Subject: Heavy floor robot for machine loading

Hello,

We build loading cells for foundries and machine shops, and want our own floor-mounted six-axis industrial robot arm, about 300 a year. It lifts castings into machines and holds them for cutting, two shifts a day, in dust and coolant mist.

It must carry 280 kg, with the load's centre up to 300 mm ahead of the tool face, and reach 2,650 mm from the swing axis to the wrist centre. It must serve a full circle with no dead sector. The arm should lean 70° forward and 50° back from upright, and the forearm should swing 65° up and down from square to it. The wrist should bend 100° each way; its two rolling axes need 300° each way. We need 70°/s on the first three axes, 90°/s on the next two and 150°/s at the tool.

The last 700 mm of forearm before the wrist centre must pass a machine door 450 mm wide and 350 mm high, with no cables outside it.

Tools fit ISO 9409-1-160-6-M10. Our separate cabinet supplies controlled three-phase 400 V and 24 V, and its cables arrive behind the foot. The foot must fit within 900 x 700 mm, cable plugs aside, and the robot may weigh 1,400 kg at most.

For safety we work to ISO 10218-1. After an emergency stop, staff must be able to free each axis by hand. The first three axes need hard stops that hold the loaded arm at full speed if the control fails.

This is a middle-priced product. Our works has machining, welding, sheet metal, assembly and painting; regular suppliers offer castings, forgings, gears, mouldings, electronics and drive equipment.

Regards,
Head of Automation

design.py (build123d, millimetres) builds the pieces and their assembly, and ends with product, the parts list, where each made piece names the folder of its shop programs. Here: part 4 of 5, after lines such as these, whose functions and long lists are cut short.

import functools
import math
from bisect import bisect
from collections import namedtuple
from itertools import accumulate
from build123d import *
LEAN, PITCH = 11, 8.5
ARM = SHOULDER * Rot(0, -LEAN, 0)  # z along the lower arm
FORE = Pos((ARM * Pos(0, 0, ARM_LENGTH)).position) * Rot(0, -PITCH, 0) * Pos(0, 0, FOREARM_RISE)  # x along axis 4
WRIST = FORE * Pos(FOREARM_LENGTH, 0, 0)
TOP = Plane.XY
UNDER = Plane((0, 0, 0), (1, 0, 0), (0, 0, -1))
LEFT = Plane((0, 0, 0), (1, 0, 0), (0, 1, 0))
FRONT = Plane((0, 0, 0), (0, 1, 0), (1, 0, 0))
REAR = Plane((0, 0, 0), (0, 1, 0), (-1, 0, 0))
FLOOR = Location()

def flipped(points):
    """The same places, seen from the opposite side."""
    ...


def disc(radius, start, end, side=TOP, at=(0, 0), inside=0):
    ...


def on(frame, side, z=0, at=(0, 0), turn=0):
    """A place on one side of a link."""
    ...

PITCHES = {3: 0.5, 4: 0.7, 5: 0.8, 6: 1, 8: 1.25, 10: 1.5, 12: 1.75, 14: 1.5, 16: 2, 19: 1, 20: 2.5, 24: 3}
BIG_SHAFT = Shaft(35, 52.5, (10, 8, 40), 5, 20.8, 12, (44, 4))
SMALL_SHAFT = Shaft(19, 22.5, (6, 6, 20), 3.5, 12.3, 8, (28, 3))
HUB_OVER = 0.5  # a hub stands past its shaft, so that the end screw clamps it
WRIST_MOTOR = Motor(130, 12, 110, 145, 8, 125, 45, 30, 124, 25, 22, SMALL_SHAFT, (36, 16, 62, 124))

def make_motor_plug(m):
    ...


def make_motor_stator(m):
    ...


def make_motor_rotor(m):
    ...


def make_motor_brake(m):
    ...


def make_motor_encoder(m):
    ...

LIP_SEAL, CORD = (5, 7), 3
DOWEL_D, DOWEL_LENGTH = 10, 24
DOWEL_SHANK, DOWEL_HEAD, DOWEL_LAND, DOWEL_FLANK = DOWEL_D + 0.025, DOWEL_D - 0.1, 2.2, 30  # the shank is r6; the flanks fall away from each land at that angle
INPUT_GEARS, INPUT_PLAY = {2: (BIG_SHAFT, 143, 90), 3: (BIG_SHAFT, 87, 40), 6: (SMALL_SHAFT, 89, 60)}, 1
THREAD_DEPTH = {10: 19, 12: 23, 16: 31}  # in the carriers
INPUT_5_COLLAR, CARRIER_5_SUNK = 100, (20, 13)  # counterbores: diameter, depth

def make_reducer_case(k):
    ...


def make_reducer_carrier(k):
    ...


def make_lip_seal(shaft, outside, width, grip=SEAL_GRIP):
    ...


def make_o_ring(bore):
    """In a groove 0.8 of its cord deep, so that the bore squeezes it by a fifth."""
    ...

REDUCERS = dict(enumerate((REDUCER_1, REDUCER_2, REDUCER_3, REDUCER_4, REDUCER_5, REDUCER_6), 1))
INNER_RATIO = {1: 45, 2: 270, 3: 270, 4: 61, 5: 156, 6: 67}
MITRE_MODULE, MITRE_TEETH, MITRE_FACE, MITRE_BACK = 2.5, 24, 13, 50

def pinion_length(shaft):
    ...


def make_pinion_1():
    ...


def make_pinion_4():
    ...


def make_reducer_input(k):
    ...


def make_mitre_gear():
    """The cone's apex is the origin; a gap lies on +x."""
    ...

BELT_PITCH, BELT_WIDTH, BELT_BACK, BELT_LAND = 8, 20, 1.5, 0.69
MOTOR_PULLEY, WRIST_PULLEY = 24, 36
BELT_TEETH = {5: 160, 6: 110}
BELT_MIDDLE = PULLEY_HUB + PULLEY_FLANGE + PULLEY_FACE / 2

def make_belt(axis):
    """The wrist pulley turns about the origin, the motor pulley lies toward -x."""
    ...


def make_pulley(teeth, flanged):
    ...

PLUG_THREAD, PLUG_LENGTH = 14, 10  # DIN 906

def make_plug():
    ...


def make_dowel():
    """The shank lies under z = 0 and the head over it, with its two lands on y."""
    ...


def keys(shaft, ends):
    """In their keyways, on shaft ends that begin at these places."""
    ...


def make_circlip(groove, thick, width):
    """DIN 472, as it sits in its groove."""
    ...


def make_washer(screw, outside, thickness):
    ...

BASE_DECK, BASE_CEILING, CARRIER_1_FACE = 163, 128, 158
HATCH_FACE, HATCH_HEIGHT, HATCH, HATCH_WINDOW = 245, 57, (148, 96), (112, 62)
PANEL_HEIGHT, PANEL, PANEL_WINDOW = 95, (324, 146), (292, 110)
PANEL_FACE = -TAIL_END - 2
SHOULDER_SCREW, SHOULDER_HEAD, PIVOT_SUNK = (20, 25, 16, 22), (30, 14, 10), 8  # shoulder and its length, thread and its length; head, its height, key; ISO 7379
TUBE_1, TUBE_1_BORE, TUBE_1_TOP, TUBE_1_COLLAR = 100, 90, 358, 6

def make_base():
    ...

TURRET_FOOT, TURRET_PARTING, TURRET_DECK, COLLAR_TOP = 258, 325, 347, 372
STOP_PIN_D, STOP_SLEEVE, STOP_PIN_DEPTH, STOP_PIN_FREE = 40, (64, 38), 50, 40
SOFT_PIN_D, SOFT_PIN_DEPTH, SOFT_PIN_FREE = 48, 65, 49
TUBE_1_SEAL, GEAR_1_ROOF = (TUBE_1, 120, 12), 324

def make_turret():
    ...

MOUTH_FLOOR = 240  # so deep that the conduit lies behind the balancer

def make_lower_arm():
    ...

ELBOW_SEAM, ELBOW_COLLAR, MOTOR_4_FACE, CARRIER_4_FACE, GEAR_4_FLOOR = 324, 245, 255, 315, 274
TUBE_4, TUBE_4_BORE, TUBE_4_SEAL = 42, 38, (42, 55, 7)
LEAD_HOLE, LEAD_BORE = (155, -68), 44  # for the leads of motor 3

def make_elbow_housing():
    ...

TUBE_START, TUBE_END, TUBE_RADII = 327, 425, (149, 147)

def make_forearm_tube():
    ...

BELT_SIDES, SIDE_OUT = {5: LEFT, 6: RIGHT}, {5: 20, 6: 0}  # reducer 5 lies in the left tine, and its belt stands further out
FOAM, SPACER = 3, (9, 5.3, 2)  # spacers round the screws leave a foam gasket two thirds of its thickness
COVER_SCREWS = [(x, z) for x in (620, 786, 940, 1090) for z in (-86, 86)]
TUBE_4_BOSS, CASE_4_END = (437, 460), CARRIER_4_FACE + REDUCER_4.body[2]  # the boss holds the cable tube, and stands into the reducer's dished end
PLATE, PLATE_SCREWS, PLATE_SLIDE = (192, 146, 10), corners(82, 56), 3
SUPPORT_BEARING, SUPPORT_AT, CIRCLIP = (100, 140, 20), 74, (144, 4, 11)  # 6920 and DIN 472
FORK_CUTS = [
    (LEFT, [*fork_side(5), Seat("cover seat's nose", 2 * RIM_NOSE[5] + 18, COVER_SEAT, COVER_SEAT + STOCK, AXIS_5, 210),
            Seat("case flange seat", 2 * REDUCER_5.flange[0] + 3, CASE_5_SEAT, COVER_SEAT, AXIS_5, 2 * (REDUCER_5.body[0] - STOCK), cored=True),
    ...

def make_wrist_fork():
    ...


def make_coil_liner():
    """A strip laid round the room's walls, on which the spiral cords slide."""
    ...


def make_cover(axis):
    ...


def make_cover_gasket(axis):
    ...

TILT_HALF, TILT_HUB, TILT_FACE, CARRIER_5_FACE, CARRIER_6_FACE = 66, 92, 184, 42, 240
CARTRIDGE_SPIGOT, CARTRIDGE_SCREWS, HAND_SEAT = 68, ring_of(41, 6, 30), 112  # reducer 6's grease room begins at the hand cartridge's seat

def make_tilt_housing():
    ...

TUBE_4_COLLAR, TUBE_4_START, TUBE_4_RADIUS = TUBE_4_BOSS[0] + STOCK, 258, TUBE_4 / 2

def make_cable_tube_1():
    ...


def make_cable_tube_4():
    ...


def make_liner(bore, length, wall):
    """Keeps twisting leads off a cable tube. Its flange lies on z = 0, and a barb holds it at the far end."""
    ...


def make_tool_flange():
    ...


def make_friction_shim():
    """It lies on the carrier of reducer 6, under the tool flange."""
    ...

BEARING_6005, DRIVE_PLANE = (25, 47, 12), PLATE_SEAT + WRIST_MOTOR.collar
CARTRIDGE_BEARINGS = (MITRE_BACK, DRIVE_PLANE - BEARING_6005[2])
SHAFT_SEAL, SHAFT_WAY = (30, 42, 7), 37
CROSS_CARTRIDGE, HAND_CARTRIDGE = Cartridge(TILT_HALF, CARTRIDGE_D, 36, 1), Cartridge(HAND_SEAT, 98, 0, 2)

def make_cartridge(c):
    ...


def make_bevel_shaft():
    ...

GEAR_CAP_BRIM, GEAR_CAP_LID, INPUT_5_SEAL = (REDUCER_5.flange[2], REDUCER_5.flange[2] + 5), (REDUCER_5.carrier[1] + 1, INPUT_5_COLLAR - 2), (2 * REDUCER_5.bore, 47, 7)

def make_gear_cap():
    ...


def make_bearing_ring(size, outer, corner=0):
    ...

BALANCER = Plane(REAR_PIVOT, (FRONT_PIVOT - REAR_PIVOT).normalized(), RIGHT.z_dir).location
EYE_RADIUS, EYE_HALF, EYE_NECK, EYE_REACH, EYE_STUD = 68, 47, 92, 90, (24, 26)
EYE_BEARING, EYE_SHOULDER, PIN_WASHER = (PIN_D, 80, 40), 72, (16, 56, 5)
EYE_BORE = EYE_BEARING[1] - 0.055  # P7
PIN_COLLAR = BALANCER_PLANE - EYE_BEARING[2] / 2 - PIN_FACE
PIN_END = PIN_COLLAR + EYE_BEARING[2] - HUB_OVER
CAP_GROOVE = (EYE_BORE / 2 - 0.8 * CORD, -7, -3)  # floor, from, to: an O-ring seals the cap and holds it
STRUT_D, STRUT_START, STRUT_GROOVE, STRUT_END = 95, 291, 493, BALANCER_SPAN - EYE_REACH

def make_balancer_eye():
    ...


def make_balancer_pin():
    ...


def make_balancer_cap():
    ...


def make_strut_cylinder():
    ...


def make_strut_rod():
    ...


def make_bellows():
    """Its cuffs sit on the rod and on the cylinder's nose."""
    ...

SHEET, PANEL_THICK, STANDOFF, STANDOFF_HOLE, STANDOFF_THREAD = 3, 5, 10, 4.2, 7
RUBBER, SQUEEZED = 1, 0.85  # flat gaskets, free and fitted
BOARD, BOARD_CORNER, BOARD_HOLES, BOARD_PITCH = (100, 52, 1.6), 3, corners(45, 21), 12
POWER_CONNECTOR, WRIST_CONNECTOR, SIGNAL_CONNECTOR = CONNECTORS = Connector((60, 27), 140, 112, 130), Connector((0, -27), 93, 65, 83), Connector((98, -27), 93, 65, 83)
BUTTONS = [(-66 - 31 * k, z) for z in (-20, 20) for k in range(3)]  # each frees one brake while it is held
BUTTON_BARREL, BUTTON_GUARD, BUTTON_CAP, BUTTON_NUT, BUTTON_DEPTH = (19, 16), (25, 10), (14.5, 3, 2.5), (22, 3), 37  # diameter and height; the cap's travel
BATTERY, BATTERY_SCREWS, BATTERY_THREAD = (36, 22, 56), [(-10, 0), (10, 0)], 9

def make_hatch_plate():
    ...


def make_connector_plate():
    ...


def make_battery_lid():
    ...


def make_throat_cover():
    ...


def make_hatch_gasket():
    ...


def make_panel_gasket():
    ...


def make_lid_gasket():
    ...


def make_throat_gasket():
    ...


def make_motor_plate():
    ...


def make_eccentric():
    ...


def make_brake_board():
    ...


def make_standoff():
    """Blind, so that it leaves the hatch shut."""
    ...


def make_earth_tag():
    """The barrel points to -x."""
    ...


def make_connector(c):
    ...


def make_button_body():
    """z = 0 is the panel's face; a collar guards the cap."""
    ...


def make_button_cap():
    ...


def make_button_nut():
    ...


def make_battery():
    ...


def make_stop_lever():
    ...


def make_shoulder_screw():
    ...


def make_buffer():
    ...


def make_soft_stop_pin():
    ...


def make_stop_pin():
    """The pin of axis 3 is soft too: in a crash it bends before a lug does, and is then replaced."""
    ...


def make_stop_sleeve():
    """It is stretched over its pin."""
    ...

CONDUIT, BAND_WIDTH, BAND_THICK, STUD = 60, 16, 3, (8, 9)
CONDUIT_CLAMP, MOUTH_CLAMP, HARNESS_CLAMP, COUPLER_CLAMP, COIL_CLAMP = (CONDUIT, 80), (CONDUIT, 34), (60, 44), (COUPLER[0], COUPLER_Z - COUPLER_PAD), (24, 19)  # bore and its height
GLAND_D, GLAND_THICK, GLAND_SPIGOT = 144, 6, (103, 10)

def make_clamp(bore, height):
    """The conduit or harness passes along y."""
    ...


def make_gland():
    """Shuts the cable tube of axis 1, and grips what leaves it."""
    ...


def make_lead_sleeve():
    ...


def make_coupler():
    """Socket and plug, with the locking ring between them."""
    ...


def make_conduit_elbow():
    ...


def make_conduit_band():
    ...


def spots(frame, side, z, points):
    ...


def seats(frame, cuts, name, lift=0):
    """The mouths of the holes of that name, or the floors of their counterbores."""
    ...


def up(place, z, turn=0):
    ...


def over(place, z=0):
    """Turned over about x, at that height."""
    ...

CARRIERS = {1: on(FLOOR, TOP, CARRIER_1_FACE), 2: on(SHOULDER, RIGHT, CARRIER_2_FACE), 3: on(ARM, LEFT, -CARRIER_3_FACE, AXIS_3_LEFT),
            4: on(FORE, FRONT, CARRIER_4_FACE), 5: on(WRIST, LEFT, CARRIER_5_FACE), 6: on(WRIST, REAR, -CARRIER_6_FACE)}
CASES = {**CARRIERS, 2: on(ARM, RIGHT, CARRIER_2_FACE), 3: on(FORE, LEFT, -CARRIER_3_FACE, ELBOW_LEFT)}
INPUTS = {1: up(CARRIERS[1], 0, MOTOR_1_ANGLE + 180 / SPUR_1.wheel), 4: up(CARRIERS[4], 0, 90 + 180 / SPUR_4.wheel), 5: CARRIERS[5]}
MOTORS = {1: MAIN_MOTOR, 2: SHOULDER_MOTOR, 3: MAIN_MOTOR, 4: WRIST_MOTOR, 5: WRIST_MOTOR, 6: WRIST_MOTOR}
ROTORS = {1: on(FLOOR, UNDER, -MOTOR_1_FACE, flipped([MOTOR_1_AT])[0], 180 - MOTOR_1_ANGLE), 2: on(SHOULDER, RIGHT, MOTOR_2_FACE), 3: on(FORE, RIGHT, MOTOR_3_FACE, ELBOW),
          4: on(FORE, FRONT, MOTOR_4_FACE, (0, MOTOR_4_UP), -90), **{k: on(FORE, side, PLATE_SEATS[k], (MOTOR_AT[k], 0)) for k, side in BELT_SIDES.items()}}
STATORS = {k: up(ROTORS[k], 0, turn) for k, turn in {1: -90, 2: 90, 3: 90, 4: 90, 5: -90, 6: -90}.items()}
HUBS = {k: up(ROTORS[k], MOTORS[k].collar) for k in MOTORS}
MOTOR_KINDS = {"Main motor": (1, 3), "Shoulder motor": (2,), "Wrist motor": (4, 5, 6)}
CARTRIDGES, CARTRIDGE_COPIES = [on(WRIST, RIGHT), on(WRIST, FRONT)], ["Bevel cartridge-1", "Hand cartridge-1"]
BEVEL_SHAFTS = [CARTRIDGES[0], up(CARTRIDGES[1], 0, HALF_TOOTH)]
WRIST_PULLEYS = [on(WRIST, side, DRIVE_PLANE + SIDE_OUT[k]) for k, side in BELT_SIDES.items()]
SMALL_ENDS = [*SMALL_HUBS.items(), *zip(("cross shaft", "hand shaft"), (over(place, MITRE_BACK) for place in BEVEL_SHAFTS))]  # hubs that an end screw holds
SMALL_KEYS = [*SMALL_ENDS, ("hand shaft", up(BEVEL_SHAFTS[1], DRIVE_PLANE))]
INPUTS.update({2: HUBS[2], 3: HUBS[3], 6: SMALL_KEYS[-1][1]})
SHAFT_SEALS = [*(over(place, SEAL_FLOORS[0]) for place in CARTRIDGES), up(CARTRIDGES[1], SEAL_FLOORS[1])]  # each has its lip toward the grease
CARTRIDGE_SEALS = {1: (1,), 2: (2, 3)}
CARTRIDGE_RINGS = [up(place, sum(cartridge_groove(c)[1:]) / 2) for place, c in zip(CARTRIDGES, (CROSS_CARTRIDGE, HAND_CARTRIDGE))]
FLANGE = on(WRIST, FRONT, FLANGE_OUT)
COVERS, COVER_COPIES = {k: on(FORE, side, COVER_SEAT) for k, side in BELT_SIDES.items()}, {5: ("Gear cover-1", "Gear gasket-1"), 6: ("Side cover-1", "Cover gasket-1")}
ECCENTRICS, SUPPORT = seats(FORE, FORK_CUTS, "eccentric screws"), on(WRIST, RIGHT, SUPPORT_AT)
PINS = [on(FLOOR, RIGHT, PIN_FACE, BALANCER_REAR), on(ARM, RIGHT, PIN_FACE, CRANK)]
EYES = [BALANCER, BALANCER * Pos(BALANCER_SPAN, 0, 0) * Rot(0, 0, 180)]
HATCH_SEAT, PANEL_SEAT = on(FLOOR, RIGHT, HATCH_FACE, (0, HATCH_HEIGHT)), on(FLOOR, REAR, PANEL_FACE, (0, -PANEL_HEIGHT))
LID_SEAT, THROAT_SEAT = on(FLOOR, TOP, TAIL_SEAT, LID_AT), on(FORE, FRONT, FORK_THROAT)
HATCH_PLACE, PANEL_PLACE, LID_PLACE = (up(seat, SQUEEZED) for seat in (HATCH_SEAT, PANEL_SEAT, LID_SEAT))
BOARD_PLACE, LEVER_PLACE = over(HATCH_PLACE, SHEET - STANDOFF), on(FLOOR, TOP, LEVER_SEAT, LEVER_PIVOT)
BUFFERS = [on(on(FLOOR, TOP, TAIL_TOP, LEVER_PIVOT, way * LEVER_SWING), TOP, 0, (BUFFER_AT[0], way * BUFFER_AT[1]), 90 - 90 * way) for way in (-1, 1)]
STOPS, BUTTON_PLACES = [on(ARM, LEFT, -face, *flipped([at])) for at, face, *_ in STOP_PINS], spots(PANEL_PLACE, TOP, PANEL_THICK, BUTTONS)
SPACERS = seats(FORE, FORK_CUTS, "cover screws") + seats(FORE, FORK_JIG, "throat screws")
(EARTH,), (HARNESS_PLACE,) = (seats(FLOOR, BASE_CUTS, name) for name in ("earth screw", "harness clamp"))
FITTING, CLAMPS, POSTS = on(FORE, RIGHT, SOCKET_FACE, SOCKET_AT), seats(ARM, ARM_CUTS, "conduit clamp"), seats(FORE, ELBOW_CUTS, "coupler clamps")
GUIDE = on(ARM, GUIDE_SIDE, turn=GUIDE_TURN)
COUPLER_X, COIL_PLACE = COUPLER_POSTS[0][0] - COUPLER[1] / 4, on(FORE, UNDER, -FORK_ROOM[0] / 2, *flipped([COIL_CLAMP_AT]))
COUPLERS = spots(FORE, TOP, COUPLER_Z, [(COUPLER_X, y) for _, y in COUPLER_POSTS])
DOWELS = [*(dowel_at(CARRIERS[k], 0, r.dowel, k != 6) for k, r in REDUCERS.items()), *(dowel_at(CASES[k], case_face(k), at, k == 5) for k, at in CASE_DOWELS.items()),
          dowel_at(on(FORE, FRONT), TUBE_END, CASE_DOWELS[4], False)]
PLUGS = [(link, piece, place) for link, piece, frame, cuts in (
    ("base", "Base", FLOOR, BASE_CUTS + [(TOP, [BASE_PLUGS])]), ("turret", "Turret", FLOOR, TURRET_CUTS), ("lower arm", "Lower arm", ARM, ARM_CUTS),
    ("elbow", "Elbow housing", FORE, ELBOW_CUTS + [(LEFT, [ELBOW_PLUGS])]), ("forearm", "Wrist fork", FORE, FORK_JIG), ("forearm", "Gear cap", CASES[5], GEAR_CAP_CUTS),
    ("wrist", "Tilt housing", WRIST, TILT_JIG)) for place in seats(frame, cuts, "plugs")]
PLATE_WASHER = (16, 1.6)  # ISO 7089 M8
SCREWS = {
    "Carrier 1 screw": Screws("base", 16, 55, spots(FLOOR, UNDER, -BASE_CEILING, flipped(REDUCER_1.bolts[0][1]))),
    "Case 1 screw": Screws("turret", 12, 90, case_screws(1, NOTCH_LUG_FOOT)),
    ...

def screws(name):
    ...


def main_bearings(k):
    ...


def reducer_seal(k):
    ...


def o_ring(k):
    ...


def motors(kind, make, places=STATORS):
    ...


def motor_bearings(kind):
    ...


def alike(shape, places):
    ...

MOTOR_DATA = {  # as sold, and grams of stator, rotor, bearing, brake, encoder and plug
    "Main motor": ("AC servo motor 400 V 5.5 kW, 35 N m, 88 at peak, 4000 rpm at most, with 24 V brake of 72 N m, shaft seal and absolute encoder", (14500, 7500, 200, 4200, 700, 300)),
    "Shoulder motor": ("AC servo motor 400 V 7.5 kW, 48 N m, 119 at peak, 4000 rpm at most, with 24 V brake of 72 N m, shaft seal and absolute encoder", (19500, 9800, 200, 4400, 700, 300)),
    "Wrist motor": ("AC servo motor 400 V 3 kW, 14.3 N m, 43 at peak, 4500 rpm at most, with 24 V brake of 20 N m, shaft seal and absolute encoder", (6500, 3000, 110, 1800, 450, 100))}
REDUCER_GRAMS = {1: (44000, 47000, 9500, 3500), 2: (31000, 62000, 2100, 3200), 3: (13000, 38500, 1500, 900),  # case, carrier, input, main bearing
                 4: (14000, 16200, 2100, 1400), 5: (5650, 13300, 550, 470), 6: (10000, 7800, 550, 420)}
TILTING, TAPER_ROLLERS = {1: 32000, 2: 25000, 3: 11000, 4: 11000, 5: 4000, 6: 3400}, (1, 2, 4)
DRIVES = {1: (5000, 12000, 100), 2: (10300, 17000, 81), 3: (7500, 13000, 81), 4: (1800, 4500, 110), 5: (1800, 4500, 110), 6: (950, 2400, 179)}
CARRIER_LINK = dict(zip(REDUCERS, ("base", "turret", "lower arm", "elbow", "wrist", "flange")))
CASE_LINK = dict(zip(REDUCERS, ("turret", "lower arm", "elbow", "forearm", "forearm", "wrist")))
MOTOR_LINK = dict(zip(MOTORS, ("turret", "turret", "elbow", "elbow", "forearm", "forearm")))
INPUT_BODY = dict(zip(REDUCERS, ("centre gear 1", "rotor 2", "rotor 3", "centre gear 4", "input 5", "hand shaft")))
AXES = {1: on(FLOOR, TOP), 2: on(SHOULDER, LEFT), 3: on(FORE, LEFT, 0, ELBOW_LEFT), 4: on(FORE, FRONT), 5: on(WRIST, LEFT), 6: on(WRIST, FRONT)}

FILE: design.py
WHITE, BLUE_GREY, DARK = "#f1f1f3 paint", "#5c6b84 paint", "#39383d paint"


def point(place, at=(0, 0, 0)):
    return [round(v, 3) for v in (place * Pos(*at)).position]


def heading(place, way=(0, 0, 1)):
    return [round(v, 6) for v in ((place * Pos(*way)).position - place.position).normalized()]


def copies(name, *numbers):
    return [f"{name}-{n}" for n in numbers]


def every(name, count=None):
    return copies(name, *range(1, (count or len(SCREWS[name].places)) + 1))


def motor_copy(k, part):
    kind = next(kind for kind, axes in MOTOR_KINDS.items() if k in axes)
    n = MOTOR_KINDS[kind].index(k) + 1
    return copies(f"{kind} {part}", *((2 * n - 1, 2 * n) if part == "bearing" else (n,)))


def motor_case(k):
    return [c for part in ("stator", "bearing", "brake", "encoder") for c in motor_copy(k, part)]


def reducer_case(k):
    return [f"Reducer {k} case-1", *every(f"Reducer {k} main bearing", 2), f"Reducer {k} seal-1"]


def made(folder, material, finish):
    return {"folder": folder, "material": material, "finish": finish}


def bought(name, finish, grams, material="steel", threads=()):
    return {"bought": name, "material": material, "finish": finish, "grams": grams, **({"threads": list(threads)} if threads else {})}


def thread(size, start, end, male=False):
    return {"male": male, "d": size, "pitch": PITCHES[size], "from": list(start), "to": list(end)}


def end_thread(shaft, start):
    return thread(shaft.screw, (0, 0, start + shaft.length), (0, 0, start + shaft.length - 2 * shaft.screw))


def motor_pieces(kind):
    (name, grams), m = MOTOR_DATA[kind], MOTORS[MOTOR_KINDS[kind][0]]
    pieces = {f"{kind} {part}": bought(name, finish, g, threads=[end_thread(m.shaft, m.collar)] * (part == "rotor"))
              for part, finish, g in zip(("stator", "rotor", "bearing", "brake", "encoder"), ("#232326 paint", "steel", "steel", "#232326 paint", "#232326 paint"), grams)}
    return {**pieces, f"{kind} plug": bought(f"keyed motor plug {m.plug[0]} wide, power, brake and encoder contacts, 630 V {25 if m is WRIST_MOTOR else 60} A", "black plastic", grams[5], "PA6-GF30")}


def reducer_pieces(k):
    r, (case, carrier, shaft, bearing) = REDUCERS[k], REDUCER_GRAMS[k]
    name = (f"{'hollow ' * (k in (1, 4))}cycloidal reducer {2 * r.flange[0]:g}, {DRIVES[k][1]} N m at start and stop, ratio {INNER_RATIO[k]}, greased, "
            f"with seal and {'taper roller ' * (k in TAPER_ROLLERS)}main bearings for {TILTING[k]} N m of tilt")
    taps = [thread(size, (*p, 0), (*p, THREAD_DEPTH[size])) for size, places in r.bolts for p in places if k != 5]
    return {f"Reducer {k} case": bought(name, {1: "#46546a paint", 2: WHITE, 3: WHITE, 6: "blackened steel"}.get(k, "steel"), case),
            f"Reducer {k} carrier": bought(name, "steel", carrier, threads=taps),
            f"Reducer {k} input": bought(name, "steel", shaft, threads=[end_thread(SMALL_SHAFT, INPUT_5_COLLAR)] * (k == 5)),
            f"Reducer {k} main bearing": bought(name, "steel", bearing), f"Reducer {k} seal": bought(name, "black rubber", 60, "rubber FKM"),
            f"Reducer {k} O-ring": bought(f"O-ring {2 * r.body[0] - 1.6 * CORD:.0f} x {CORD}, NBR 70", "black rubber", 7, "rubber NBR")}


def hinge(name, link, body, place, travel=None):
    return {"name": name, "type": "hinge", "on": link, "moves": body, "at": point(place), "axis": heading(place), **({"range": list(travel)} if travel else {})}


def put(names, place=None, travel=0, way=(0, 0, 1)):
    """From the way that the place's z points."""
    names = [names] if isinstance(names, str) else names
    return {"put": names, **({"from": heading(place, way), "travel": travel} if place is not None else {})}


def screw_in(name, *numbers):
    place = SCREWS[name].places[numbers[0] - 1 if numbers else 0]
    return put(copies(name, *numbers) if numbers else every(name), place, SCREWS[name].length + 2)


def plug_in(piece):
    return [put(f"Screw plug-{n}", place, 15) for n, (_, holder, place) in enumerate(PLUGS, 1) if holder == piece]


def reducer_in(k, way=-1):
    unit = [*reducer_case(k), f"Reducer {k} carrier-1"] + [f"Reducer {k} input-1"] * (k not in INPUT_GEARS)
    return [put(f"Dowel-{k + len(REDUCERS)}", CASES[k], 20, (0, 0, way)),
            {"group": f"reducer {k}", "steps": [put(unit), {"put": [f"Reducer {k} O-ring-1"], "in_place": "opened"}]},
            put(f"@reducer {k}", CASES[k], 200, (0, 0, way))]


def input_on(k, key):
    """Key, input gear and draw bolt on the shaft that drives that reducer."""
    return [put(key, INPUTS[k], 12, (1, 0, 0)), put(f"Reducer {k} input-1", INPUTS[k], 60), screw_in(f"Input {k} screw")]


def hub_on(n, hub):
    """Key, hub, washer and end screw on the small shaft end of that number."""
    place = SMALL_ENDS[n - 1][1]
    return [put(f"Small key-{n}", place, 10, (1, 0, 0)), put(hub, place, 35), put(f"Hub washer-{n}", place, 5), screw_in("Hub screw", n)]


def motor_in(k, *steps, way=-1):
    unit = [put(motor_case(k) + motor_copy(k, "rotor")), put(motor_copy(k, "plug"), STATORS[k], 15, (0, 1, 0)), *steps]
    return [{"group": f"motor {k}", "steps": unit}, put(f"@motor {k}", ROTORS[k], 380 if k == 4 else 240, (0, 0, way))]


def cartridge(n):
    place, seals = BEVEL_SHAFTS[n - 1], [put(f"Cartridge seal-{k}", SHAFT_SEALS[k - 1], 25) for k in CARTRIDGE_SEALS[n]]
    return {"group": f"cartridge {n}", "steps": [
        put(CARTRIDGE_COPIES[n - 1]), *seals, {"put": [f"Cartridge O-ring-{n}"], "in_place": "opened"},
        put([f"Shaft bearing outer ring-{2 * n - 1}", f"Shaft bearing inner ring-{2 * n - 1}"], over(place), 20), put(f"Bevel shaft-{n}", place, 100),
        put([f"Shaft bearing outer ring-{2 * n}", f"Shaft bearing inner ring-{2 * n}"], place, 40), *hub_on(5 + n, f"Mitre gear-{n}")]}


def belt_drive(k):
    n, side = k - 4, ROTORS[k]
    plate = [put(f"Motor plate-{n}", side, 50), screw_in(f"Motor {k} screw"), *hub_on(n + 1, f"Motor pulley-{n}")]
    return [*motor_in(k, *plate, way=1), put(copies("Plate washer", *range(4 * n - 3, 4 * n + 1)), side, 5), screw_in("Plate screw", *range(4 * n - 3, 4 * n + 1)),
            *hub_on(n + 3, f"Wrist pulley-{n}"), {"put": [f"Belt {k}-1"], "in_place": "wound"},  # the belt slips over the wrist pulley, which has no flanges
            put(f"Belt eccentric-{n}", side, 12), screw_in("Eccentric screw", n)]


def side_cover(k):
    place, (cover, gasket), first = COVERS[k], COVER_COPIES[k], 1 + (k - 5) * len(COVER_SCREWS)
    numbers = range(first, first + len(COVER_SCREWS))
    return [put(gasket, place, 60), put(copies("Gasket spacer", *numbers), place, 5), put(cover, place, 65), screw_in("Cover screw", *numbers)]


def run(link, frame, *points):
    """Points of a cable: (x, y, z) and its direction there."""
    return [[link, point(frame, p), heading(frame, way)] for p, way in points]


def cable(d, finish, *runs):
    return {"d": d, "finish": finish, "through": [p for part in runs for p in part]}


if __name__ == "__main__":
    assembly = Compound(children=[
        FLOOR * make_base(),  # Base-1
        FLOOR * make_turret(),  # Turret-1
        ARM * make_lower_arm(),  # Lower arm-1
        FORE * make_elbow_housing(),  # Elbow housing-1
        on(FORE, FRONT, TUBE_START) * make_forearm_tube(),  # Forearm tube-1
        FORE * make_wrist_fork(),  # Wrist fork-1
        WRIST * make_tilt_housing(),  # Tilt housing-1
        FLANGE * make_tool_flange(),  # Tool flange-1
        on(WRIST, FRONT, CARRIER_6_FACE) * make_friction_shim(),  # Friction shim-1
        up(COVERS[6], SPACER[2]) * make_cover(6),  # Side cover-1
        COVERS[6] * make_cover_gasket(6),  # Cover gasket-1
        up(COVERS[5], SPACER[2]) * make_cover(5),  # Gear cover-1
        COVERS[5] * make_cover_gasket(5),  # Gear gasket-1
        up(THROAT_SEAT, SPACER[2]) * make_throat_cover(),  # Throat cover-1
        THROAT_SEAT * make_throat_gasket(),  # Throat gasket-1
        *alike(disc(SPACER[0] / 2, 0, SPACER[2], inside=SPACER[1] / 2), SPACERS),  # Gasket spacer
        CASES[1] * make_reducer_case(1),  # Reducer 1 case-1
        CARRIERS[1] * make_reducer_carrier(1),  # Reducer 1 carrier-1
        INPUTS[1] * make_reducer_input(1),  # Reducer 1 input-1
        *main_bearings(1),  # Reducer 1 main bearing
        reducer_seal(1),  # Reducer 1 seal-1
        o_ring(1),  # Reducer 1 O-ring-1
        CASES[2] * make_reducer_case(2),  # Reducer 2 case-1
        CARRIERS[2] * make_reducer_carrier(2),  # Reducer 2 carrier-1
        INPUTS[2] * make_reducer_input(2),  # Reducer 2 input-1
        *main_bearings(2),  # Reducer 2 main bearing
        reducer_seal(2),  # Reducer 2 seal-1
        o_ring(2),  # Reducer 2 O-ring-1
        CASES[3] * make_reducer_case(3),  # Reducer 3 case-1
        CARRIERS[3] * make_reducer_carrier(3),  # Reducer 3 carrier-1
        INPUTS[3] * make_reducer_input(3),  # Reducer 3 input-1
        *main_bearings(3),  # Reducer 3 main bearing
        reducer_seal(3),  # Reducer 3 seal-1
        o_ring(3),  # Reducer 3 O-ring-1
        CASES[4] * make_reducer_case(4),  # Reducer 4 case-1
        CARRIERS[4] * make_reducer_carrier(4),  # Reducer 4 carrier-1
        INPUTS[4] * make_reducer_input(4),  # Reducer 4 input-1
        *main_bearings(4),  # Reducer 4 main bearing
        reducer_seal(4),  # Reducer 4 seal-1
        o_ring(4),  # Reducer 4 O-ring-1
        CASES[5] * make_reducer_case(5),  # Reducer 5 case-1
        CARRIERS[5] * make_reducer_carrier(5),  # Reducer 5 carrier-1
        INPUTS[5] * make_reducer_input(5),  # Reducer 5 input-1
        *main_bearings(5),  # Reducer 5 main bearing
        reducer_seal(5),  # Reducer 5 seal-1
        o_ring(5),  # Reducer 5 O-ring-1
        CASES[5] * make_gear_cap(),  # Gear cap-1
        over(CASES[5], GEAR_CAP_LID[1]) * make_lip_seal(*INPUT_5_SEAL),  # Input 5 seal-1
        CASES[6] * make_reducer_case(6),  # Reducer 6 case-1
        CARRIERS[6] * make_reducer_carrier(6),  # Reducer 6 carrier-1
        INPUTS[6] * make_reducer_input(6),  # Reducer 6 input-1
        *main_bearings(6),  # Reducer 6 main bearing
        reducer_seal(6),  # Reducer 6 seal-1
        o_ring(6),  # Reducer 6 O-ring-1
        *motors("Main motor", make_motor_stator),  # Main motor stator
        *motors("Main motor", make_motor_rotor, ROTORS),  # Main motor rotor
        *motor_bearings("Main motor"),  # Main motor bearing
        *motors("Main motor", make_motor_brake),  # Main motor brake
        *motors("Main motor", make_motor_encoder),  # Main motor encoder
        *motors("Main motor", make_motor_plug),  # Main motor plug
        *motors("Shoulder motor", make_motor_stator),  # Shoulder motor stator
        *motors("Shoulder motor", make_motor_rotor, ROTORS),  # Shoulder motor rotor
        *motor_bearings("Shoulder motor"),  # Shoulder motor bearing
        *motors("Shoulder motor", make_motor_brake),  # Shoulder motor brake
        *motors("Shoulder motor", make_motor_encoder),  # Shoulder motor encoder
        *motors("Shoulder motor", make_motor_plug),  # Shoulder motor plug
        *motors("Wrist motor", make_motor_stator),  # Wrist motor stator
        *motors("Wrist motor", make_motor_rotor, ROTORS),  # Wrist motor rotor
        *motor_bearings("Wrist motor"),  # Wrist motor bearing
        *motors("Wrist motor", make_motor_brake),  # Wrist motor brake
        *motors("Wrist motor", make_motor_encoder),  # Wrist motor encoder
        *motors("Wrist motor", make_motor_plug),  # Wrist motor plug
        HUBS[1] * make_pinion_1(),  # Pinion 1-1
        HUBS[4] * make_pinion_4(),  # Pinion 4-1
        *keys(BIG_SHAFT, [HUBS[k] for k in (1, 2, 3)]),  # Large key
        *keys(SMALL_SHAFT, [place for _, place in SMALL_KEYS]),  # Small key
        up(HUBS[1], pinion_length(BIG_SHAFT)) * make_washer(BIG_SHAFT.screw, *BIG_SHAFT.washer),  # Pinion washer-1
        *alike(make_washer(SMALL_SHAFT.screw, *SMALL_SHAFT.washer), [up(place, pinion_length(SMALL_SHAFT)) for _, place in SMALL_ENDS]),  # Hub washer
        *alike(make_motor_plate(), [ROTORS[k] for k in BELT_SIDES]),  # Motor plate
        *alike(disc(PLATE_WASHER[0] / 2, 0, PLATE_WASHER[1], inside=4.2), seats(FORE, FORK_CUTS, "plate screws", PLATE[2])),  # Plate washer
        *alike(make_eccentric(), ECCENTRICS),  # Belt eccentric
        *alike(make_pulley(MOTOR_PULLEY, True), [HUBS[k] for k in BELT_SIDES]),  # Motor pulley
        *alike(make_pulley(WRIST_PULLEY, False), WRIST_PULLEYS),  # Wrist pulley
        up(WRIST_PULLEYS[0], BELT_MIDDLE) * make_belt(5),  # Belt 5-1
        up(WRIST_PULLEYS[1], BELT_MIDDLE) * make_belt(6),  # Belt 6-1
        CARTRIDGES[0] * make_cartridge(CROSS_CARTRIDGE),  # Bevel cartridge-1
        CARTRIDGES[1] * make_cartridge(HAND_CARTRIDGE),  # Hand cartridge-1
        *alike(make_lip_seal(*SHAFT_SEAL), SHAFT_SEALS),  # Cartridge seal
        *alike(make_o_ring(CARTRIDGE_SPIGOT), CARTRIDGE_RINGS),  # Cartridge O-ring
        *alike(make_bevel_shaft(), BEVEL_SHAFTS),  # Bevel shaft
        *alike(make_mitre_gear(), BEVEL_SHAFTS),  # Mitre gear
        *alike(make_bearing_ring(BEARING_6005, True), [up(place, z) for place in CARTRIDGES for z in CARTRIDGE_BEARINGS]),  # Shaft bearing outer ring
        *alike(make_bearing_ring(BEARING_6005, False), [up(place, z) for place in CARTRIDGES for z in CARTRIDGE_BEARINGS]),  # Shaft bearing inner ring
        SUPPORT * make_bearing_ring(SUPPORT_BEARING, True),  # Support bearing outer ring-1
        SUPPORT * make_bearing_ring(SUPPORT_BEARING, False),  # Support bearing inner ring-1
        up(SUPPORT, SUPPORT_BEARING[2]) * make_circlip(*CIRCLIP),  # Support circlip-1
        on(FLOOR, TOP, BASE_CEILING) * make_cable_tube_1(),  # Cable tube 1-1
        on(FORE, REAR, -TUBE_4_COLLAR) * make_cable_tube_4(),  # Cable tube 4-1
        on(FLOOR, TOP, TUBE_1_TOP) * make_liner(TUBE_1_BORE, TUBE_1_TOP - BASE_CEILING + TUBE_1_COLLAR, 2),  # Tube 1 liner-1
        on(FORE, REAR, -TUBE_4_START) * make_liner(TUBE_4_BORE, TUBE_4_BOSS[1] - TUBE_4_START, 1),  # Tube 4 liner-1
        on(FLOOR, UNDER, -GEAR_1_ROOF - 15) * make_lip_seal(*TUBE_1_SEAL),  # Tube 1 seal-1
        on(FORE, FRONT, GEAR_4_FLOOR - 7.5) * make_lip_seal(*TUBE_4_SEAL),  # Tube 4 seal-1
        *alike(make_balancer_pin(), PINS),  # Balancer pin
        *alike(make_balancer_eye(), EYES),  # Balancer eye
        *alike(make_balancer_cap(), [up(place, EYE_HALF) for place in EYES]),  # Balancer cap
        *alike(make_o_ring(EYE_BORE), [up(place, EYE_HALF + sum(CAP_GROOVE[1:]) / 2) for place in EYES]),  # Cap O-ring
        *alike(make_bearing_ring(EYE_BEARING, True), [up(place, PIN_COLLAR) for place in PINS]),  # Eye bearing outer ring
        *alike(make_bearing_ring(EYE_BEARING, False, 1), [up(place, PIN_COLLAR) for place in PINS]),  # Eye bearing inner ring
        *alike(make_washer(*PIN_WASHER), [up(place, PIN_END + HUB_OVER) for place in PINS]),  # Pin washer

        BALANCER * make_strut_cylinder(),  # Gas spring cylinder-1
        BALANCER * make_strut_rod(),  # Gas spring rod-1
        BALANCER * make_bellows(),  # Gas spring bellows-1
        LEVER_PLACE * make_stop_lever(),  # Stop lever-1
        up(LEVER_PLACE, -PIVOT_SUNK) * make_shoulder_screw(),  # Lever pivot-1
        *alike(make_buffer(), BUFFERS),  # Stop buffer
        STOPS[0] * make_soft_stop_pin(),  # Soft stop pin-1
        STOPS[1] * make_stop_pin(),  # Stop pin-1
        *alike(make_stop_sleeve(), [up(STOPS[0], SOFT_PIN_FREE), up(STOPS[1], STOP_PIN_FREE)]),  # Stop sleeve
        HATCH_SEAT * make_hatch_gasket(),  # Hatch gasket-1
        PANEL_SEAT * make_panel_gasket(),  # Panel gasket-1
        LID_SEAT * make_lid_gasket(),  # Lid gasket-1
        HATCH_PLACE * make_hatch_plate(),  # Hatch plate-1
        *alike(make_standoff(), spots(HATCH_PLACE, UNDER, -SHEET, BOARD_HOLES)),  # Standoff
        BOARD_PLACE * make_brake_board(),  # Brake board-1
        PANEL_PLACE * make_connector_plate(),  # Connector plate-1
        on(PANEL_PLACE, TOP, PANEL_THICK, POWER_CONNECTOR.at) * make_connector(POWER_CONNECTOR),  # Power connector-1
        on(PANEL_PLACE, TOP, PANEL_THICK, WRIST_CONNECTOR.at) * make_connector(WRIST_CONNECTOR),  # Wrist connector-1
        on(PANEL_PLACE, TOP, PANEL_THICK, SIGNAL_CONNECTOR.at) * make_connector(SIGNAL_CONNECTOR),  # Signal connector-1
        *alike(make_button_body(), BUTTON_PLACES),  # Release button
        *alike(make_button_cap(), BUTTON_PLACES),  # Release button cap
        *alike(make_button_nut(), [over(place, -PANEL_THICK) for place in BUTTON_PLACES]),  # Release button nut
        LID_PLACE * make_battery_lid(),  # Battery lid-1
        LID_PLACE * make_battery(),  # Encoder battery-1
        EARTH * make_earth_tag(),  # Earth tag-1
        up(HARNESS_PLACE, 0, 90) * make_clamp(*HARNESS_CLAMP),  # Harness clamp-1
        on(FLOOR, TOP, COLLAR_TOP) * make_gland(),  # Harness gland-1
        CLAMPS[0] * make_clamp(*MOUTH_CLAMP),  # Low conduit clamp-1
        CLAMPS[1] * make_clamp(*CONDUIT_CLAMP),  # Conduit clamp-1
        GUIDE * make_clamp(*MOUTH_CLAMP),  # Conduit guide-1
        on(FORE, LEFT, 0, flipped([LEAD_HOLE])[0]) * make_lead_sleeve(),  # Lead grommet-1
        *alike(make_clamp(*COUPLER_CLAMP), [up(place, 0, 90) for place in POSTS]),  # Coupler clamp
        COUPLERS[0] * make_coupler(),  # Power coupler-1
        COUPLERS[1] * make_coupler(),  # Signal coupler-1
        FORE * make_coil_liner(),  # Coil liner-1
        COIL_PLACE * make_clamp(*COIL_CLAMP),  # Coil clamp-1
        FITTING * make_conduit_elbow(),  # Conduit elbow-1
        FITTING * make_conduit_band(),  # Conduit band-1
        *alike(make_dowel(), DOWELS),  # Dowel
        *alike(make_plug(), [place for *_, place in PLUGS]),  # Screw plug
        *screws("Carrier 1 screw"),  # Carrier 1 screw
        *screws("Case 1 screw"),  # Case 1 screw
        *screws("Carrier 2 screw"),  # Carrier 2 screw
        *screws("Case 2 screw"),  # Case 2 screw
        *screws("Carrier 3 outer screw"),  # Carrier 3 outer screw
        *screws("Carrier 3 inner screw"),  # Carrier 3 inner screw
        *screws("Case 3 screw"),  # Case 3 screw
        *screws("Carrier 4 screw"),  # Carrier 4 screw
        *screws("Carrier 4 upper screw"),  # Carrier 4 upper screw
        *screws("Case 4 screw"),  # Case 4 screw
        *screws("Case 5 screw"),  # Case 5 screw
        *screws("Carrier 5 screw"),  # Carrier 5 screw
        *screws("Case 6 screw"),  # Case 6 screw
        *screws("Flange screw"),  # Flange screw
        *screws("Motor 1 screw"),  # Motor 1 screw
        *screws("Motor 2 screw"),  # Motor 2 screw
        *screws("Motor 3 screw"),  # Motor 3 screw
        *screws("Motor 4 screw"),  # Motor 4 screw
        *screws("Motor 5 screw"),  # Motor 5 screw
        *screws("Motor 6 screw"),  # Motor 6 screw
        *screws("Plate screw"),  # Plate screw
        *screws("Eccentric screw"),  # Eccentric screw
        *screws("Cartridge screw"),  # Cartridge screw
        *screws("Hand cartridge screw"),  # Hand cartridge screw
        *screws("Cover screw"),  # Cover screw
        *screws("Throat screw"),  # Throat screw
        *screws("Hatch screw"),  # Hatch screw
        *screws("Panel screw"),  # Panel screw
        *screws("Connector screw"),  # Connector screw
        *screws("Lid screw"),  # Lid screw
        *screws("Battery screw"),  # Battery screw
        *screws("Board screw"),  # Board screw
        *screws("Buffer screw"),  # Buffer screw
        *screws("Earth screw"),  # Earth screw
        *screws("Gland screw"),  # Gland screw
        *screws("Pinion screw"),  # Pinion screw
        *screws("Hub screw"),  # Hub screw
        *screws("Input 2 screw"),  # Input 2 screw
        *screws("Input 3 screw"),  # Input 3 screw
        *screws("Input 6 screw"),  # Input 6 screw
        *screws("Rear pin screw"),  # Rear pin screw
        *screws("Front pin screw"),  # Front pin screw
        *screws("Pin screw"),  # Pin screw
    ])

    IRON, SHEET_STEEL, ALLOY, GEAR_STEEL = "ductile iron", "mild steel S235", "alloy steel 42CrMo4", "case-hardening steel 16MnCr5"  # 42CrMo4 is bought quenched and tempered
    ALUMINIUM = "aluminium A356"  # the foundry heat-treats it to T6, which is no step here
    GAS_SPRING = "nitrogen gas spring 95/60, stroke 125, 42 kN at 150 bar and 67 kN at full stroke, with charging valve and bellows"
    BUTTON = "push button 19 mm with guard and nut, momentary, two changeover contacts, 24 V 3 A, IP65"
    STUD_THREAD = [thread(STUD[0], (0, 0, 0), (0, 0, -STUD[1]), True)]
    pieces = {
        "Base": made("base", IRON, BLUE_GREY), "Turret": made("turret", IRON, WHITE), "Lower arm": made("lower_arm", IRON, WHITE),
        "Elbow housing": made("elbow_housing", IRON, WHITE), "Forearm tube": made("forearm_tube", ALUMINIUM, WHITE),
        "Wrist fork": made("wrist_fork", ALUMINIUM, WHITE), "Tilt housing": made("tilt_housing", IRON, WHITE), "Tool flange": made("tool_flange", ALLOY, "blackened steel"),
        "Side cover": made("side_cover", ALUMINIUM, WHITE), "Gear cover": made("gear_cover", ALUMINIUM, WHITE), "Gear cap": made("gear_cap", "steel C45", "blackened steel"),
        **{f"{name} gasket": made(f"{name.lower()}_gasket", "foam", "light grey rubber") for name in ("Cover", "Gear", "Throat")},  # closed-cell NBR
        **{f"{name} gasket": made(f"{name.lower()}_gasket", "rubber NBR", "black rubber") for name in ("Hatch", "Panel", "Lid")},
        "Throat cover": made("throat_cover", SHEET_STEEL, WHITE), "Motor plate": made("motor_plate", SHEET_STEEL, "blackened steel"),
        "Belt eccentric": made("belt_eccentric", SHEET_STEEL, "blackened steel"),
        "Pinion 1": made("pinion_1", GEAR_STEEL, "steel"), "Pinion 4": made("pinion_4", GEAR_STEEL, "steel"),
        "Bevel cartridge": made("bevel_cartridge", "steel C45", "steel"), "Hand cartridge": made("hand_cartridge", "steel C45", "steel"), "Bevel shaft": made("bevel_shaft", ALLOY, "steel"),
        "Cable tube 1": made("cable_tube_1", "steel C45", "blackened steel"), "Cable tube 4": made("cable_tube_4", "steel C45", "blackened steel"),
        "Balancer pin": made("balancer_pin", ALLOY, "blackened steel"), "Balancer eye": made("balancer_eye", IRON, DARK), "Balancer cap": made("balancer_cap", SHEET_STEEL, DARK),
        "Soft stop pin": made("soft_stop_pin", "structural steel S355", "blackened steel"), "Stop pin": made("stop_pin", "structural steel S355", "blackened steel"),
        "Stop lever": made("stop_lever", ALLOY, "blackened steel"), "Hatch plate": made("hatch_plate", SHEET_STEEL, BLUE_GREY),
        "Connector plate": made("connector_plate", SHEET_STEEL, BLUE_GREY), "Battery lid": made("battery_lid", SHEET_STEEL, BLUE_GREY),
        "Brake board": made("brake_board", "FR4", "green plastic"),
        **{name: piece for k in REDUCERS for name, piece in reducer_pieces(k).items()},
        **{name: piece for kind in MOTOR_KINDS for name, piece in motor_pieces(kind).items()},
        "Large key": bought("parallel key DIN6885 A 10 x 8 x 40, steel C45", "steel", 24, "steel C45"), "Small key": bought("parallel key DIN6885 A 6 x 6 x 20, steel C45", "steel", 5.3, "steel C45"),
        "Pinion washer": bought("large washer DIN440 M12, 44 x 4", "steel", 43), "Hub washer": bought("large washer DIN440 M8, 28 x 3", "steel", 13),
        "Pin washer": bought("large washer DIN440 M16, 56 x 5", "steel", 87), "Plate washer": {"bought": "ISO7089 M8"},
        "Motor pulley": bought(f"timing pulley HTD 8M, {MOTOR_PULLEY} teeth, 20 mm belt, bore 19, keyway", "blackened steel", 480),
        "Wrist pulley": bought(f"timing pulley HTD 8M, {WRIST_PULLEY} teeth, 20 mm belt, no flanges, bore 19, keyway", "blackened steel", 950),
        **{f"Belt {k}": bought(f"timing belt HTD {teeth * BELT_PITCH}-8M-20, high-power cord, 6 kW", "black rubber", teeth, "rubber CR") for k, teeth in BELT_TEETH.items()},
        "Mitre gear": bought(f"mitre gear, module {MITRE_MODULE}, {MITRE_TEETH} teeth, hardened, bore 19, keyway", "steel", 240),
        **{f"Shaft bearing {ring} ring": {"bought": "BEARING 6005"} for ring in ("outer", "inner")},  # 2RS C3: sealed, with the larger clearance
        **{f"Support bearing {ring} ring": bought("ball bearing 6920, 100 x 140 x 20, sealed, clearance C3, 42 kN static", "steel", 415) for ring in ("outer", "inner")},
        "Support circlip": bought("bore circlip DIN 472 140 x 4, groove 144 x 4.15", "blackened steel", 110, "spring steel"),
        "Friction shim": bought("diamond-coated friction shim 148 x 30 x 0.1, with 12 holes of 11 on a circle of 76 and one of 11 for the dowel", "steel", 12),
        **{f"Eye bearing {ring} ring": bought("double-row roller bearing NNF 5010, 50 x 80 x 40, sealed, 151 kN static", "steel", grams) for ring, grams in (("outer", 500), ("inner", 260))},
        "Tube 1 seal": bought("rotary shaft seal 100 x 120 x 12, FKM", "black rubber", 91, "rubber FKM"),
        "Tube 4 seal": bought("rotary shaft seal 42 x 55 x 7, FKM", "black rubber", 12, "rubber FKM"),
        "Input 5 seal": bought("rotary shaft seal 30 x 47 x 7, FKM", "black rubber", 12, "rubber FKM"),
        "Cartridge seal": bought("rotary shaft seal 30 x 42 x 7, FKM", "black rubber", 8, "rubber FKM"),
        "Cartridge O-ring": bought(f"O-ring {CARTRIDGE_SPIGOT - 1.6 * CORD:.0f} x {CORD}, NBR 70", "black rubber", 2, "rubber NBR"),
        "Tube 1 liner": bought("flanged polyurethane cable sleeve 90 x 86 x 236", "black rubber", 175, "TPU"),
        "Tube 4 liner": bought("flanged polyurethane cable sleeve 38 x 36 x 202", "black rubber", 34, "TPU"),
        "Coil liner": bought("self-adhesive polyurethane wear strip 74 x 2, cut to length", "black rubber", 115, "TPU"),
        "Gas spring cylinder": bought(GAS_SPRING, DARK, 7800, threads=[thread(EYE_STUD[0], (STRUT_END, 0, 0), (STRUT_END + EYE_STUD[1], 0, 0), True)]),
        "Gas spring rod": bought(GAS_SPRING, "chrome", 3300, threads=[thread(EYE_STUD[0], (EYE_REACH, 0, 0), (EYE_REACH - EYE_STUD[1], 0, 0), True)]),
        "Gas spring bellows": bought(GAS_SPRING, "black rubber", 200, "rubber CR"),
        "Lever pivot": bought("shoulder screw 20 x 25, M16, ISO 7379, 12.9", "blackened steel", 170, threads=[thread(SHOULDER_SCREW[2], (0, 0, 0), (0, 0, -SHOULDER_SCREW[3]), True)]),
        "Stop buffer": bought("polyurethane buffer block 44 x 25 x 25, 95 Shore A, with two steel bushes for M5", "black rubber", 33, "TPU"),
        "Stop sleeve": bought("polyurethane buffer sleeve 64 x 40 x 38, 95 Shore A", "black rubber", 90, "TPU"),
        "Cap O-ring": bought(f"O-ring {EYE_BEARING[1] - 1.6 * CORD:.0f} x {CORD}, NBR 70", "black rubber", 2, "rubber NBR"),
        "Gasket spacer": bought("spacer ring 9 x 5.3 x 2", "stainless steel", 0.7, "stainless steel 304"),
        "Earth tag": bought("ring terminal M6 for 6 mm2, crimped on its lead", "tin", 3, "copper"),
        "Standoff": bought("blind self-clinching standoff M3 x 10, for a 4.2 hole", "zinc steel", 1, threads=[thread(3, (0, 0, STANDOFF), (0, 0, STANDOFF - STANDOFF_THREAD))]),
        "Power connector": bought("heavy-duty connector, bulkhead housing 24 B, keyed, five modules of 2 pins and earth, 1000 V 70 A", "grey paint", 480, "aluminium A380"),
        "Wrist connector": bought("heavy-duty connector, bulkhead housing 10 B, keyed, three modules of 3 pins and earth, 690 V 40 A", "grey paint", 290, "aluminium A380"),
        "Signal connector": bought("heavy-duty connector, bulkhead housing 10 B, keyed, 42 pins, 250 V 10 A", "grey paint", 260, "aluminium A380"),
        "Release button": bought(BUTTON, "stainless steel", 28, "stainless steel 304", [thread(BUTTON_BARREL[0], (0, 0, 0), (0, 0, -BUTTON_BARREL[1]), True)]),
        "Release button cap": bought(BUTTON, "stainless steel", 3, "stainless steel 304"),
        "Release button nut": bought("panel nut M19 x 1, 22 across flats", "stainless steel", 3, "stainless steel 304", [thread(BUTTON_BARREL[0], (0, 0, 0), (0, 0, BUTTON_NUT[1]))]),
        "Power coupler": bought("keyed circular coupler 26, socket and plug, 7 contacts for 630 V 25 A and 4 for 24 V", "zinc steel", 190, "zinc"),
        "Signal coupler": bought("keyed circular coupler M23, socket and plug, 17 contacts, 60 V 8 A", "zinc steel", 170, "zinc"),
        "Encoder battery": bought("primary battery pack 3.6 V 5.2 Ah, in a holder with keyed plug", "black plastic", 60, "ABS", [thread(3, (*p, 0), (*p, -BATTERY_THREAD)) for p in BATTERY_SCREWS]),
        "Conduit clamp": bought("hinged conduit clamp 60 on a post, stud M8", "stainless steel", 190, "stainless steel 304", STUD_THREAD),
        "Conduit guide": bought("hinged conduit holder 60, polyamide, with a steel stud M8", "black plastic", 25, "PA6-GF30", STUD_THREAD),
        "Low conduit clamp": bought("hinged conduit clamp 60, stud M8", "stainless steel", 90, "stainless steel 304", STUD_THREAD),
        "Harness clamp": bought("hinged cable clamp 60, rubber-lined, stud M8", "stainless steel", 110, "stainless steel 304", STUD_THREAD),
        "Coupler clamp": bought("hinged clamp 26 on a post, stud M8", "stainless steel", 150, "stainless steel 304", STUD_THREAD),
        "Coil clamp": bought("hinged cable clamp 24, rubber-lined, stud M8", "stainless steel", 40, "stainless steel 304", STUD_THREAD),
        "Harness gland": bought("split cable entry 144, with rubber inserts for conduit 60 and four leads, and a rubber face", "white plastic", 130, "PA6-GF30"),
        "Lead grommet": bought("split rubber sleeve grommet 44 x 30 x 46", "black rubber", 55, "rubber EPDM"),
        "Conduit elbow": bought("rubber elbow boot 90 degrees, for conduit 60", "black rubber", 110, "rubber EPDM"), "Conduit band": bought("band clamp 70", "stainless steel", 60, "stainless steel 304"),
        "Dowel": bought(f"diamond locating pin {DOWEL_D} x {DOWEL_LENGTH}, hardened, shank r6, head {DOWEL_HEAD:g} with lands of {DOWEL_LAND}", "steel", 12),
        "Screw plug": bought("screw plug DIN906 M14x1.5, steel, hexagon socket 7", "zinc steel", 9, threads=[thread(PLUG_THREAD, (0, 0, 0), (0, 0, -PLUG_LENGTH), True)]),
        **{name: {"bought": f"ISO4762 M{s.size}x{s.length}", "finish": "zinc steel" if name.startswith(("Cover", "Carrier 3", "Case 1", "Earth", "Gland")) else "blackened steel"}
           for name, s in SCREWS.items()},
    }

    STOP_PIN_COPIES = ["Soft stop pin-1", "Stop pin-1"]
    bodies = {
        "base": ["Base-1"],
        "turret": ["Turret-1", "Tube 1 seal-1", "Harness gland-1"],
        "lower arm": ["Lower arm-1", "Low conduit clamp-1", "Conduit clamp-1", "Conduit guide-1", *STOP_PIN_COPIES, *every("Stop sleeve", 2)],
        "elbow": ["Elbow housing-1", "Tube 4 seal-1", "Conduit elbow-1", "Conduit band-1", "Lead grommet-1", *every("Coupler clamp", 2), "Power coupler-1", "Signal coupler-1"],
        "forearm": ["Wrist fork-1", "Forearm tube-1", "Cable tube 4-1", "Tube 4 liner-1", "Throat cover-1", "Support bearing outer ring-1", "Support circlip-1", "Belt 5-1", "Belt 6-1",
                    *COVER_COPIES[5], *COVER_COPIES[6], *every("Motor plate", 2), *every("Plate washer", 8), *every("Belt eccentric", 2), "Throat gasket-1", *every("Gasket spacer", len(SPACERS)),
                    "Gear cap-1", "Input 5 seal-1", "Coil liner-1", "Coil clamp-1", f"Dowel-{len(DOWELS)}"],
        "wrist": ["Tilt housing-1", "Support bearing inner ring-1", *CARTRIDGE_COPIES, *every("Shaft bearing outer ring", 4), *every("Cartridge seal", 3), *every("Cartridge O-ring", 2)],
        "flange": ["Tool flange-1", "Friction shim-1"],
        "rotor 1": ["Pinion 1-1", "Pinion washer-1", "Large key-1"], "rotor 2": ["Large key-2"], "rotor 3": ["Large key-3"], "rotor 4": ["Pinion 4-1"],
        "rotor 5": ["Motor pulley-1"], "rotor 6": ["Motor pulley-2"], "centre gear 1": [], "centre gear 4": [], "input 5": ["Wrist pulley-1"],
        "cross shaft": ["Bevel shaft-1", "Mitre gear-1", "Wrist pulley-2", *copies("Shaft bearing inner ring", 1, 2)],
        "hand shaft": ["Bevel shaft-2", "Mitre gear-2", *copies("Shaft bearing inner ring", 3, 4)],
        "balancer rod": ["Gas spring rod-1", "Gas spring bellows-1", "Balancer eye-1", "Balancer cap-1", "Cap O-ring-1", "Eye bearing outer ring-1"],
        "balancer cylinder": ["Gas spring cylinder-1", "Balancer eye-2", "Balancer cap-2", "Cap O-ring-2", "Eye bearing outer ring-2"],
        "stop lever": ["Stop lever-1"],
    }
    for k in REDUCERS:
        bodies[CARRIER_LINK[k]] += [f"Reducer {k} carrier-1", f"Dowel-{k}"]
        bodies[CASE_LINK[k]] += [*reducer_case(k), f"Reducer {k} O-ring-1", f"Dowel-{k + len(REDUCERS)}"]
        bodies[INPUT_BODY[k]] += [f"Reducer {k} input-1"]
        bodies[MOTOR_LINK[k]] += motor_case(k) + motor_copy(k, "plug")
        bodies[f"rotor {k}"] += motor_copy(k, "rotor")
    for n, link in enumerate(("turret", "lower arm"), 1):
        bodies[link] += [f"{name}-{n}" for name in ("Balancer pin", "Eye bearing inner ring", "Pin washer", "Pin screw")]
    for names, owners in ((["Screw plug"], PLUGS), (["Small key"], SMALL_KEYS), (["Hub washer", "Hub screw"], SMALL_ENDS)):
        for n, (body, *_) in enumerate(owners, 1):
            bodies[body] += [f"{name}-{n}" for name in names]
    for name, s in SCREWS.items():
        if s.link:
            bodies[s.link] += every(name)

    X, Y, Z = (1, 0, 0), (0, 1, 0), (0, 0, 1)
    order = [  # the faces of carriers 1 to 5 and of motors 1 to 4 get flange sealant, which isn't drawn; the friction shim on carrier 6 goes in clean and dry
        put("Base-1"), put("Dowel-1", CARRIERS[1], 20), put("Cable tube 1-1", over(FLOOR), 260), put("Tube 1 liner-1", FLOOR, 245), *plug_in("Base"),
        put(every("Stop buffer", 2), FLOOR, 30), screw_in("Buffer screw"), put("Stop lever-1", FLOOR, 28), put("Lever pivot-1", FLOOR, 58),
        put("Harness clamp-1", HARNESS_PLACE, 12), put("Earth tag-1", EARTH, 10), screw_in("Earth screw"),
        {"group": "turret", "steps": [
            put("Turret-1"), put("Tube 1 seal-1", over(FLOOR), 100), *reducer_in(1), screw_in("Case 1 screw"), put("Balancer pin-1", PINS[0], 20), screw_in("Rear pin screw"),
            put("Dowel-2", CARRIERS[2], 20), *plug_in("Turret")]},
        put("@turret", FLOOR, 260), screw_in("Carrier 1 screw"), put("Harness gland-1", FLOOR, 14), screw_in("Gland screw"),
        *motor_in(1, put("Large key-1", HUBS[1], 12, X), put("Pinion 1-1", HUBS[1], 60), put("Pinion washer-1", HUBS[1], 5), screw_in("Pinion screw")), screw_in("Motor 1 screw"),
        {"group": "lower arm", "steps": [
            put("Lower arm-1"), *reducer_in(2), screw_in("Case 2 screw"), put("Balancer pin-2", PINS[1], 40), screw_in("Front pin screw"), put("Dowel-3", CARRIERS[3], 20),
            put(STOP_PIN_COPIES, STOPS[0], 70), put(every("Stop sleeve", 2), STOPS[0], 45), put("Conduit guide-1", GUIDE, 15), *plug_in("Lower arm")]},
        put("@lower arm", CARRIERS[2], 260), screw_in("Carrier 2 screw"),
        *motor_in(2, *input_on(2, "Large key-2")), screw_in("Motor 2 screw"),
        {"group": "elbow", "steps": [
            put("Elbow housing-1"), *plug_in("Elbow housing"), put("Tube 4 seal-1", AXES[4], 70), put("Dowel-4", AXES[4], 25),
            {"group": "forearm", "steps": [
                put("Wrist fork-1"), *plug_in("Wrist fork"), put("Cable tube 4-1", over(AXES[4]), 40), put("Tube 4 liner-1", over(AXES[4]), 210),
                {"put": ["Coil liner-1"], "in_place": "wound"}, {"put": ["Coil clamp-1"], "path": [point(Rot(0, -PITCH, 0), move) for move in ((0, 0, -50), (70, 0, 0), (0, 170, 0))]},
                put(f"Dowel-{len(DOWELS)}", over(AXES[4]), 20), put("Forearm tube-1", over(AXES[4]), 180), *reducer_in(4), screw_in("Case 4 screw"),
                put("Throat gasket-1", AXES[4], 340), put(copies("Gasket spacer", 17, 18, 19, 20), AXES[4], 5), put("Throat cover-1", AXES[4], 340), screw_in("Throat screw"),
                {"group": "wrist", "steps": [
                    put("Tilt housing-1"), *plug_in("Tilt housing"), put("Dowel-5", CARRIERS[5], 40), cartridge(2), put("@cartridge 2", AXES[6], 170), screw_in("Hand cartridge screw"),
                    *input_on(6, "Small key-8"), *reducer_in(6), screw_in("Case 6 screw"), put("Dowel-6", AXES[6], 20), put("Friction shim-1", AXES[6], 15), put("Tool flange-1", AXES[6], 25), screw_in("Flange screw")]},
                put("@wrist", AXES[6], 230), *reducer_in(5, 1), screw_in("Carrier 5 screw"),
                {"group": "gear cap", "steps": [put("Gear cap-1"), put("Input 5 seal-1", CASES[5], 10), *plug_in("Gear cap")]}, put("@gear cap", CASES[5], 60), screw_in("Case 5 screw"),
                cartridge(1), put("@cartridge 1", SUPPORT, 130), screw_in("Cartridge screw"), put(["Support bearing outer ring-1", "Support bearing inner ring-1"], SUPPORT, 70),
                put("Support circlip-1", SUPPORT, 60), *belt_drive(5), *belt_drive(6), *side_cover(5), *side_cover(6)]},
            put("@forearm", AXES[4], 90), screw_in("Carrier 4 screw"), screw_in("Carrier 4 upper screw"),
            put(every("Coupler clamp", 2), FORE, 12), put(["Power coupler-1", "Signal coupler-1"], over(AXES[4]), 40), *motor_in(4, *hub_on(1, "Pinion 4-1")), screw_in("Motor 4 screw"),
            *reducer_in(3), screw_in("Case 3 screw"), *motor_in(3, *input_on(3, "Large key-3")), screw_in("Motor 3 screw"),
            put("Lead grommet-1", AXES[3], 55), put("Conduit elbow-1", FITTING, 20), put("Conduit band-1", FITTING, 25, X)]},
        put("@elbow", AXES[3], 150), screw_in("Carrier 3 outer screw"), screw_in("Carrier 3 inner screw"), put(["Low conduit clamp-1", "Conduit clamp-1"], CLAMPS[0], 180),
        {"group": "balancer", "steps": [  # it is fitted empty and charged in place, but drawn at its fitted length
            put(["Gas spring cylinder-1", "Gas spring rod-1", "Gas spring bellows-1"]), put("Balancer eye-1", EYES[0], 30, (-1, 0, 0)), put("Balancer eye-2", EYES[0], 30, X),
            *(put([f"Eye bearing outer ring-{n}", f"Eye bearing inner ring-{n}"], BALANCER, 70) for n in (1, 2))]},
        put("@balancer", BALANCER, 110), put(every("Pin washer", 2), BALANCER, 30), screw_in("Pin screw"),
        *(step for n in (1, 2) for step in ({"group": f"cap {n}", "steps": [put(f"Balancer cap-{n}"), {"put": [f"Cap O-ring-{n}"], "in_place": "opened"}]}, put(f"@cap {n}", BALANCER, 15))),
        {"group": "hatch", "steps": [put("Hatch plate-1"), put(every("Standoff", 4), HATCH_PLACE, 12), put("Brake board-1", BOARD_PLACE, 5), screw_in("Board screw")]},
        put("Hatch gasket-1", HATCH_PLACE, 70), put("@hatch", HATCH_PLACE, 70), screw_in("Hatch screw"),
        {"group": "panel", "steps": [put("Connector plate-1"), put(["Power connector-1", "Wrist connector-1", "Signal connector-1"], PANEL_PLACE, 20), screw_in("Connector screw"),
                                     *(put([f"Release button-{n}", f"Release button cap-{n}"], PANEL_PLACE, 40) for n in range(1, len(BUTTONS) + 1)),
                                     put(every("Release button nut", len(BUTTONS)), over(PANEL_PLACE), 35)]},
        put("Panel gasket-1", PANEL_PLACE, 10), put("@panel", PANEL_PLACE, 40), screw_in("Panel screw"),
        {"group": "battery", "steps": [put("Battery lid-1"), put("Encoder battery-1", over(FLOOR), 5), screw_in("Battery screw")]},
        put("Lid gasket-1", FLOOR, 10), put("@battery", FLOOR, 62), screw_in("Lid screw"),
    ]

    # Rails, all from the controller's cabinet, which holds the drives and the two-channel stop circuit that cuts them and drops the brakes:
    #   400 V, three phases and earth from each drive, in the orange leads. Power connector: motor 2 takes 32 A and 53 at peak, in 10 mm2; motors 1 and 3 take 21 A and 50 at peak, in 6 mm2.
    #     Wrist connector: motors 4 to 6 take 10 A and 25 at peak, in 1.5 mm2. The drives limit these currents, and the cabinet holds the mains fuses.
    #   Earth: from the power connector to a screw in the base, and in each orange lead to its motor and that link; the connectors' housings earth their plate.
    #   24 V, 1 A for each brake, from an output of its own that switches and monitors both poles: signal connector, the rest contacts of its release button,
    #     a 2 A fuse and a 33 V clamp on the brake board, and a pair in that motor's orange lead.
    #   24 V, 6 A, for release by hand only, from a supply that a stop leaves on: signal connector, an 8 A fuse and a lamp on the board, and the working contacts of the six buttons.
    #   5 V, 1 A and data: signal connector, green leads, encoders and the windings' thermistors.
    #   3.6 V, under 1 mA, behind a fuse and a diode: encoder battery, brake board, and a pair in each green lead; it keeps the turn counts.
    # The leads of motors 3 to 6 lie in the black conduit from the turret to the elbow. All leads bear a twist of 360 degrees a metre.
    # There are two looms, which meet at the couplers in the elbow. Each is drawn in from its motors' end, couplers and connector modules first; gland and grommet are split.
    # Where a drawn cable ends at the conduit, at a branch or behind a connector, its cores go on in the next one
    POWER, SIGNAL, BLACK = "#d9701c rubber", "#3c8c46 rubber", "#1e1d20 rubber"
    BACK, IN, DOWN = (-1, 0, 0), (0, -1, 0), (0, 0, -1)
    PINS_X, BUTTONS_X = (depth - PANEL_THICK - SQUEEZED - PANEL_FACE for depth in (16, BUTTON_DEPTH))  # behind the panel
    POWER_Z, SIGNAL_Z = PANEL_HEIGHT - POWER_CONNECTOR.at[1], PANEL_HEIGHT - SIGNAL_CONNECTOR.at[1]
    HARNESS_UP = BASE_CEILING - TUBE_1_COLLAR  # where it enters the cable tube
    BOARD_PLUGS = STANDOFF + BOARD[2] + 7 - HATCH_FACE - SQUEEZED - SHEET
    GLAND_FOOT, GLAND_TOP = COLLAR_TOP - GLAND_SPIGOT[1], COLLAR_TOP + GLAND_THICK
    COIL_START, COIL_PITCH, COIL_QUARTERS = 521, 16, 18  # two spiral cords, one inside the other; they open and close by a turn with axis 4
    POWER_BENDS = [((511, -28, 18), (0.4, -1, 0)), ((522, -69, -24), DOWN), ((511, 50, -58), (0, 1, 1))], ((604, 75, 12), (0.1, 0, 1))  # into each spiral, and out of it
    SIGNAL_BENDS = [((495, -15, -19), (0.9, 0, -1)), ((519, 17, -43), (0.2, 1, 0.1)), ((521, 50, -4), (0, -0.1, 1))], ((605, 57, 17), (0.2, 0, 1))
    CONDUIT_LANE = -MOUTH_FLOOR - MOUTH_CLAMP[1]  # behind the balancer at any lean, with 9 to spare
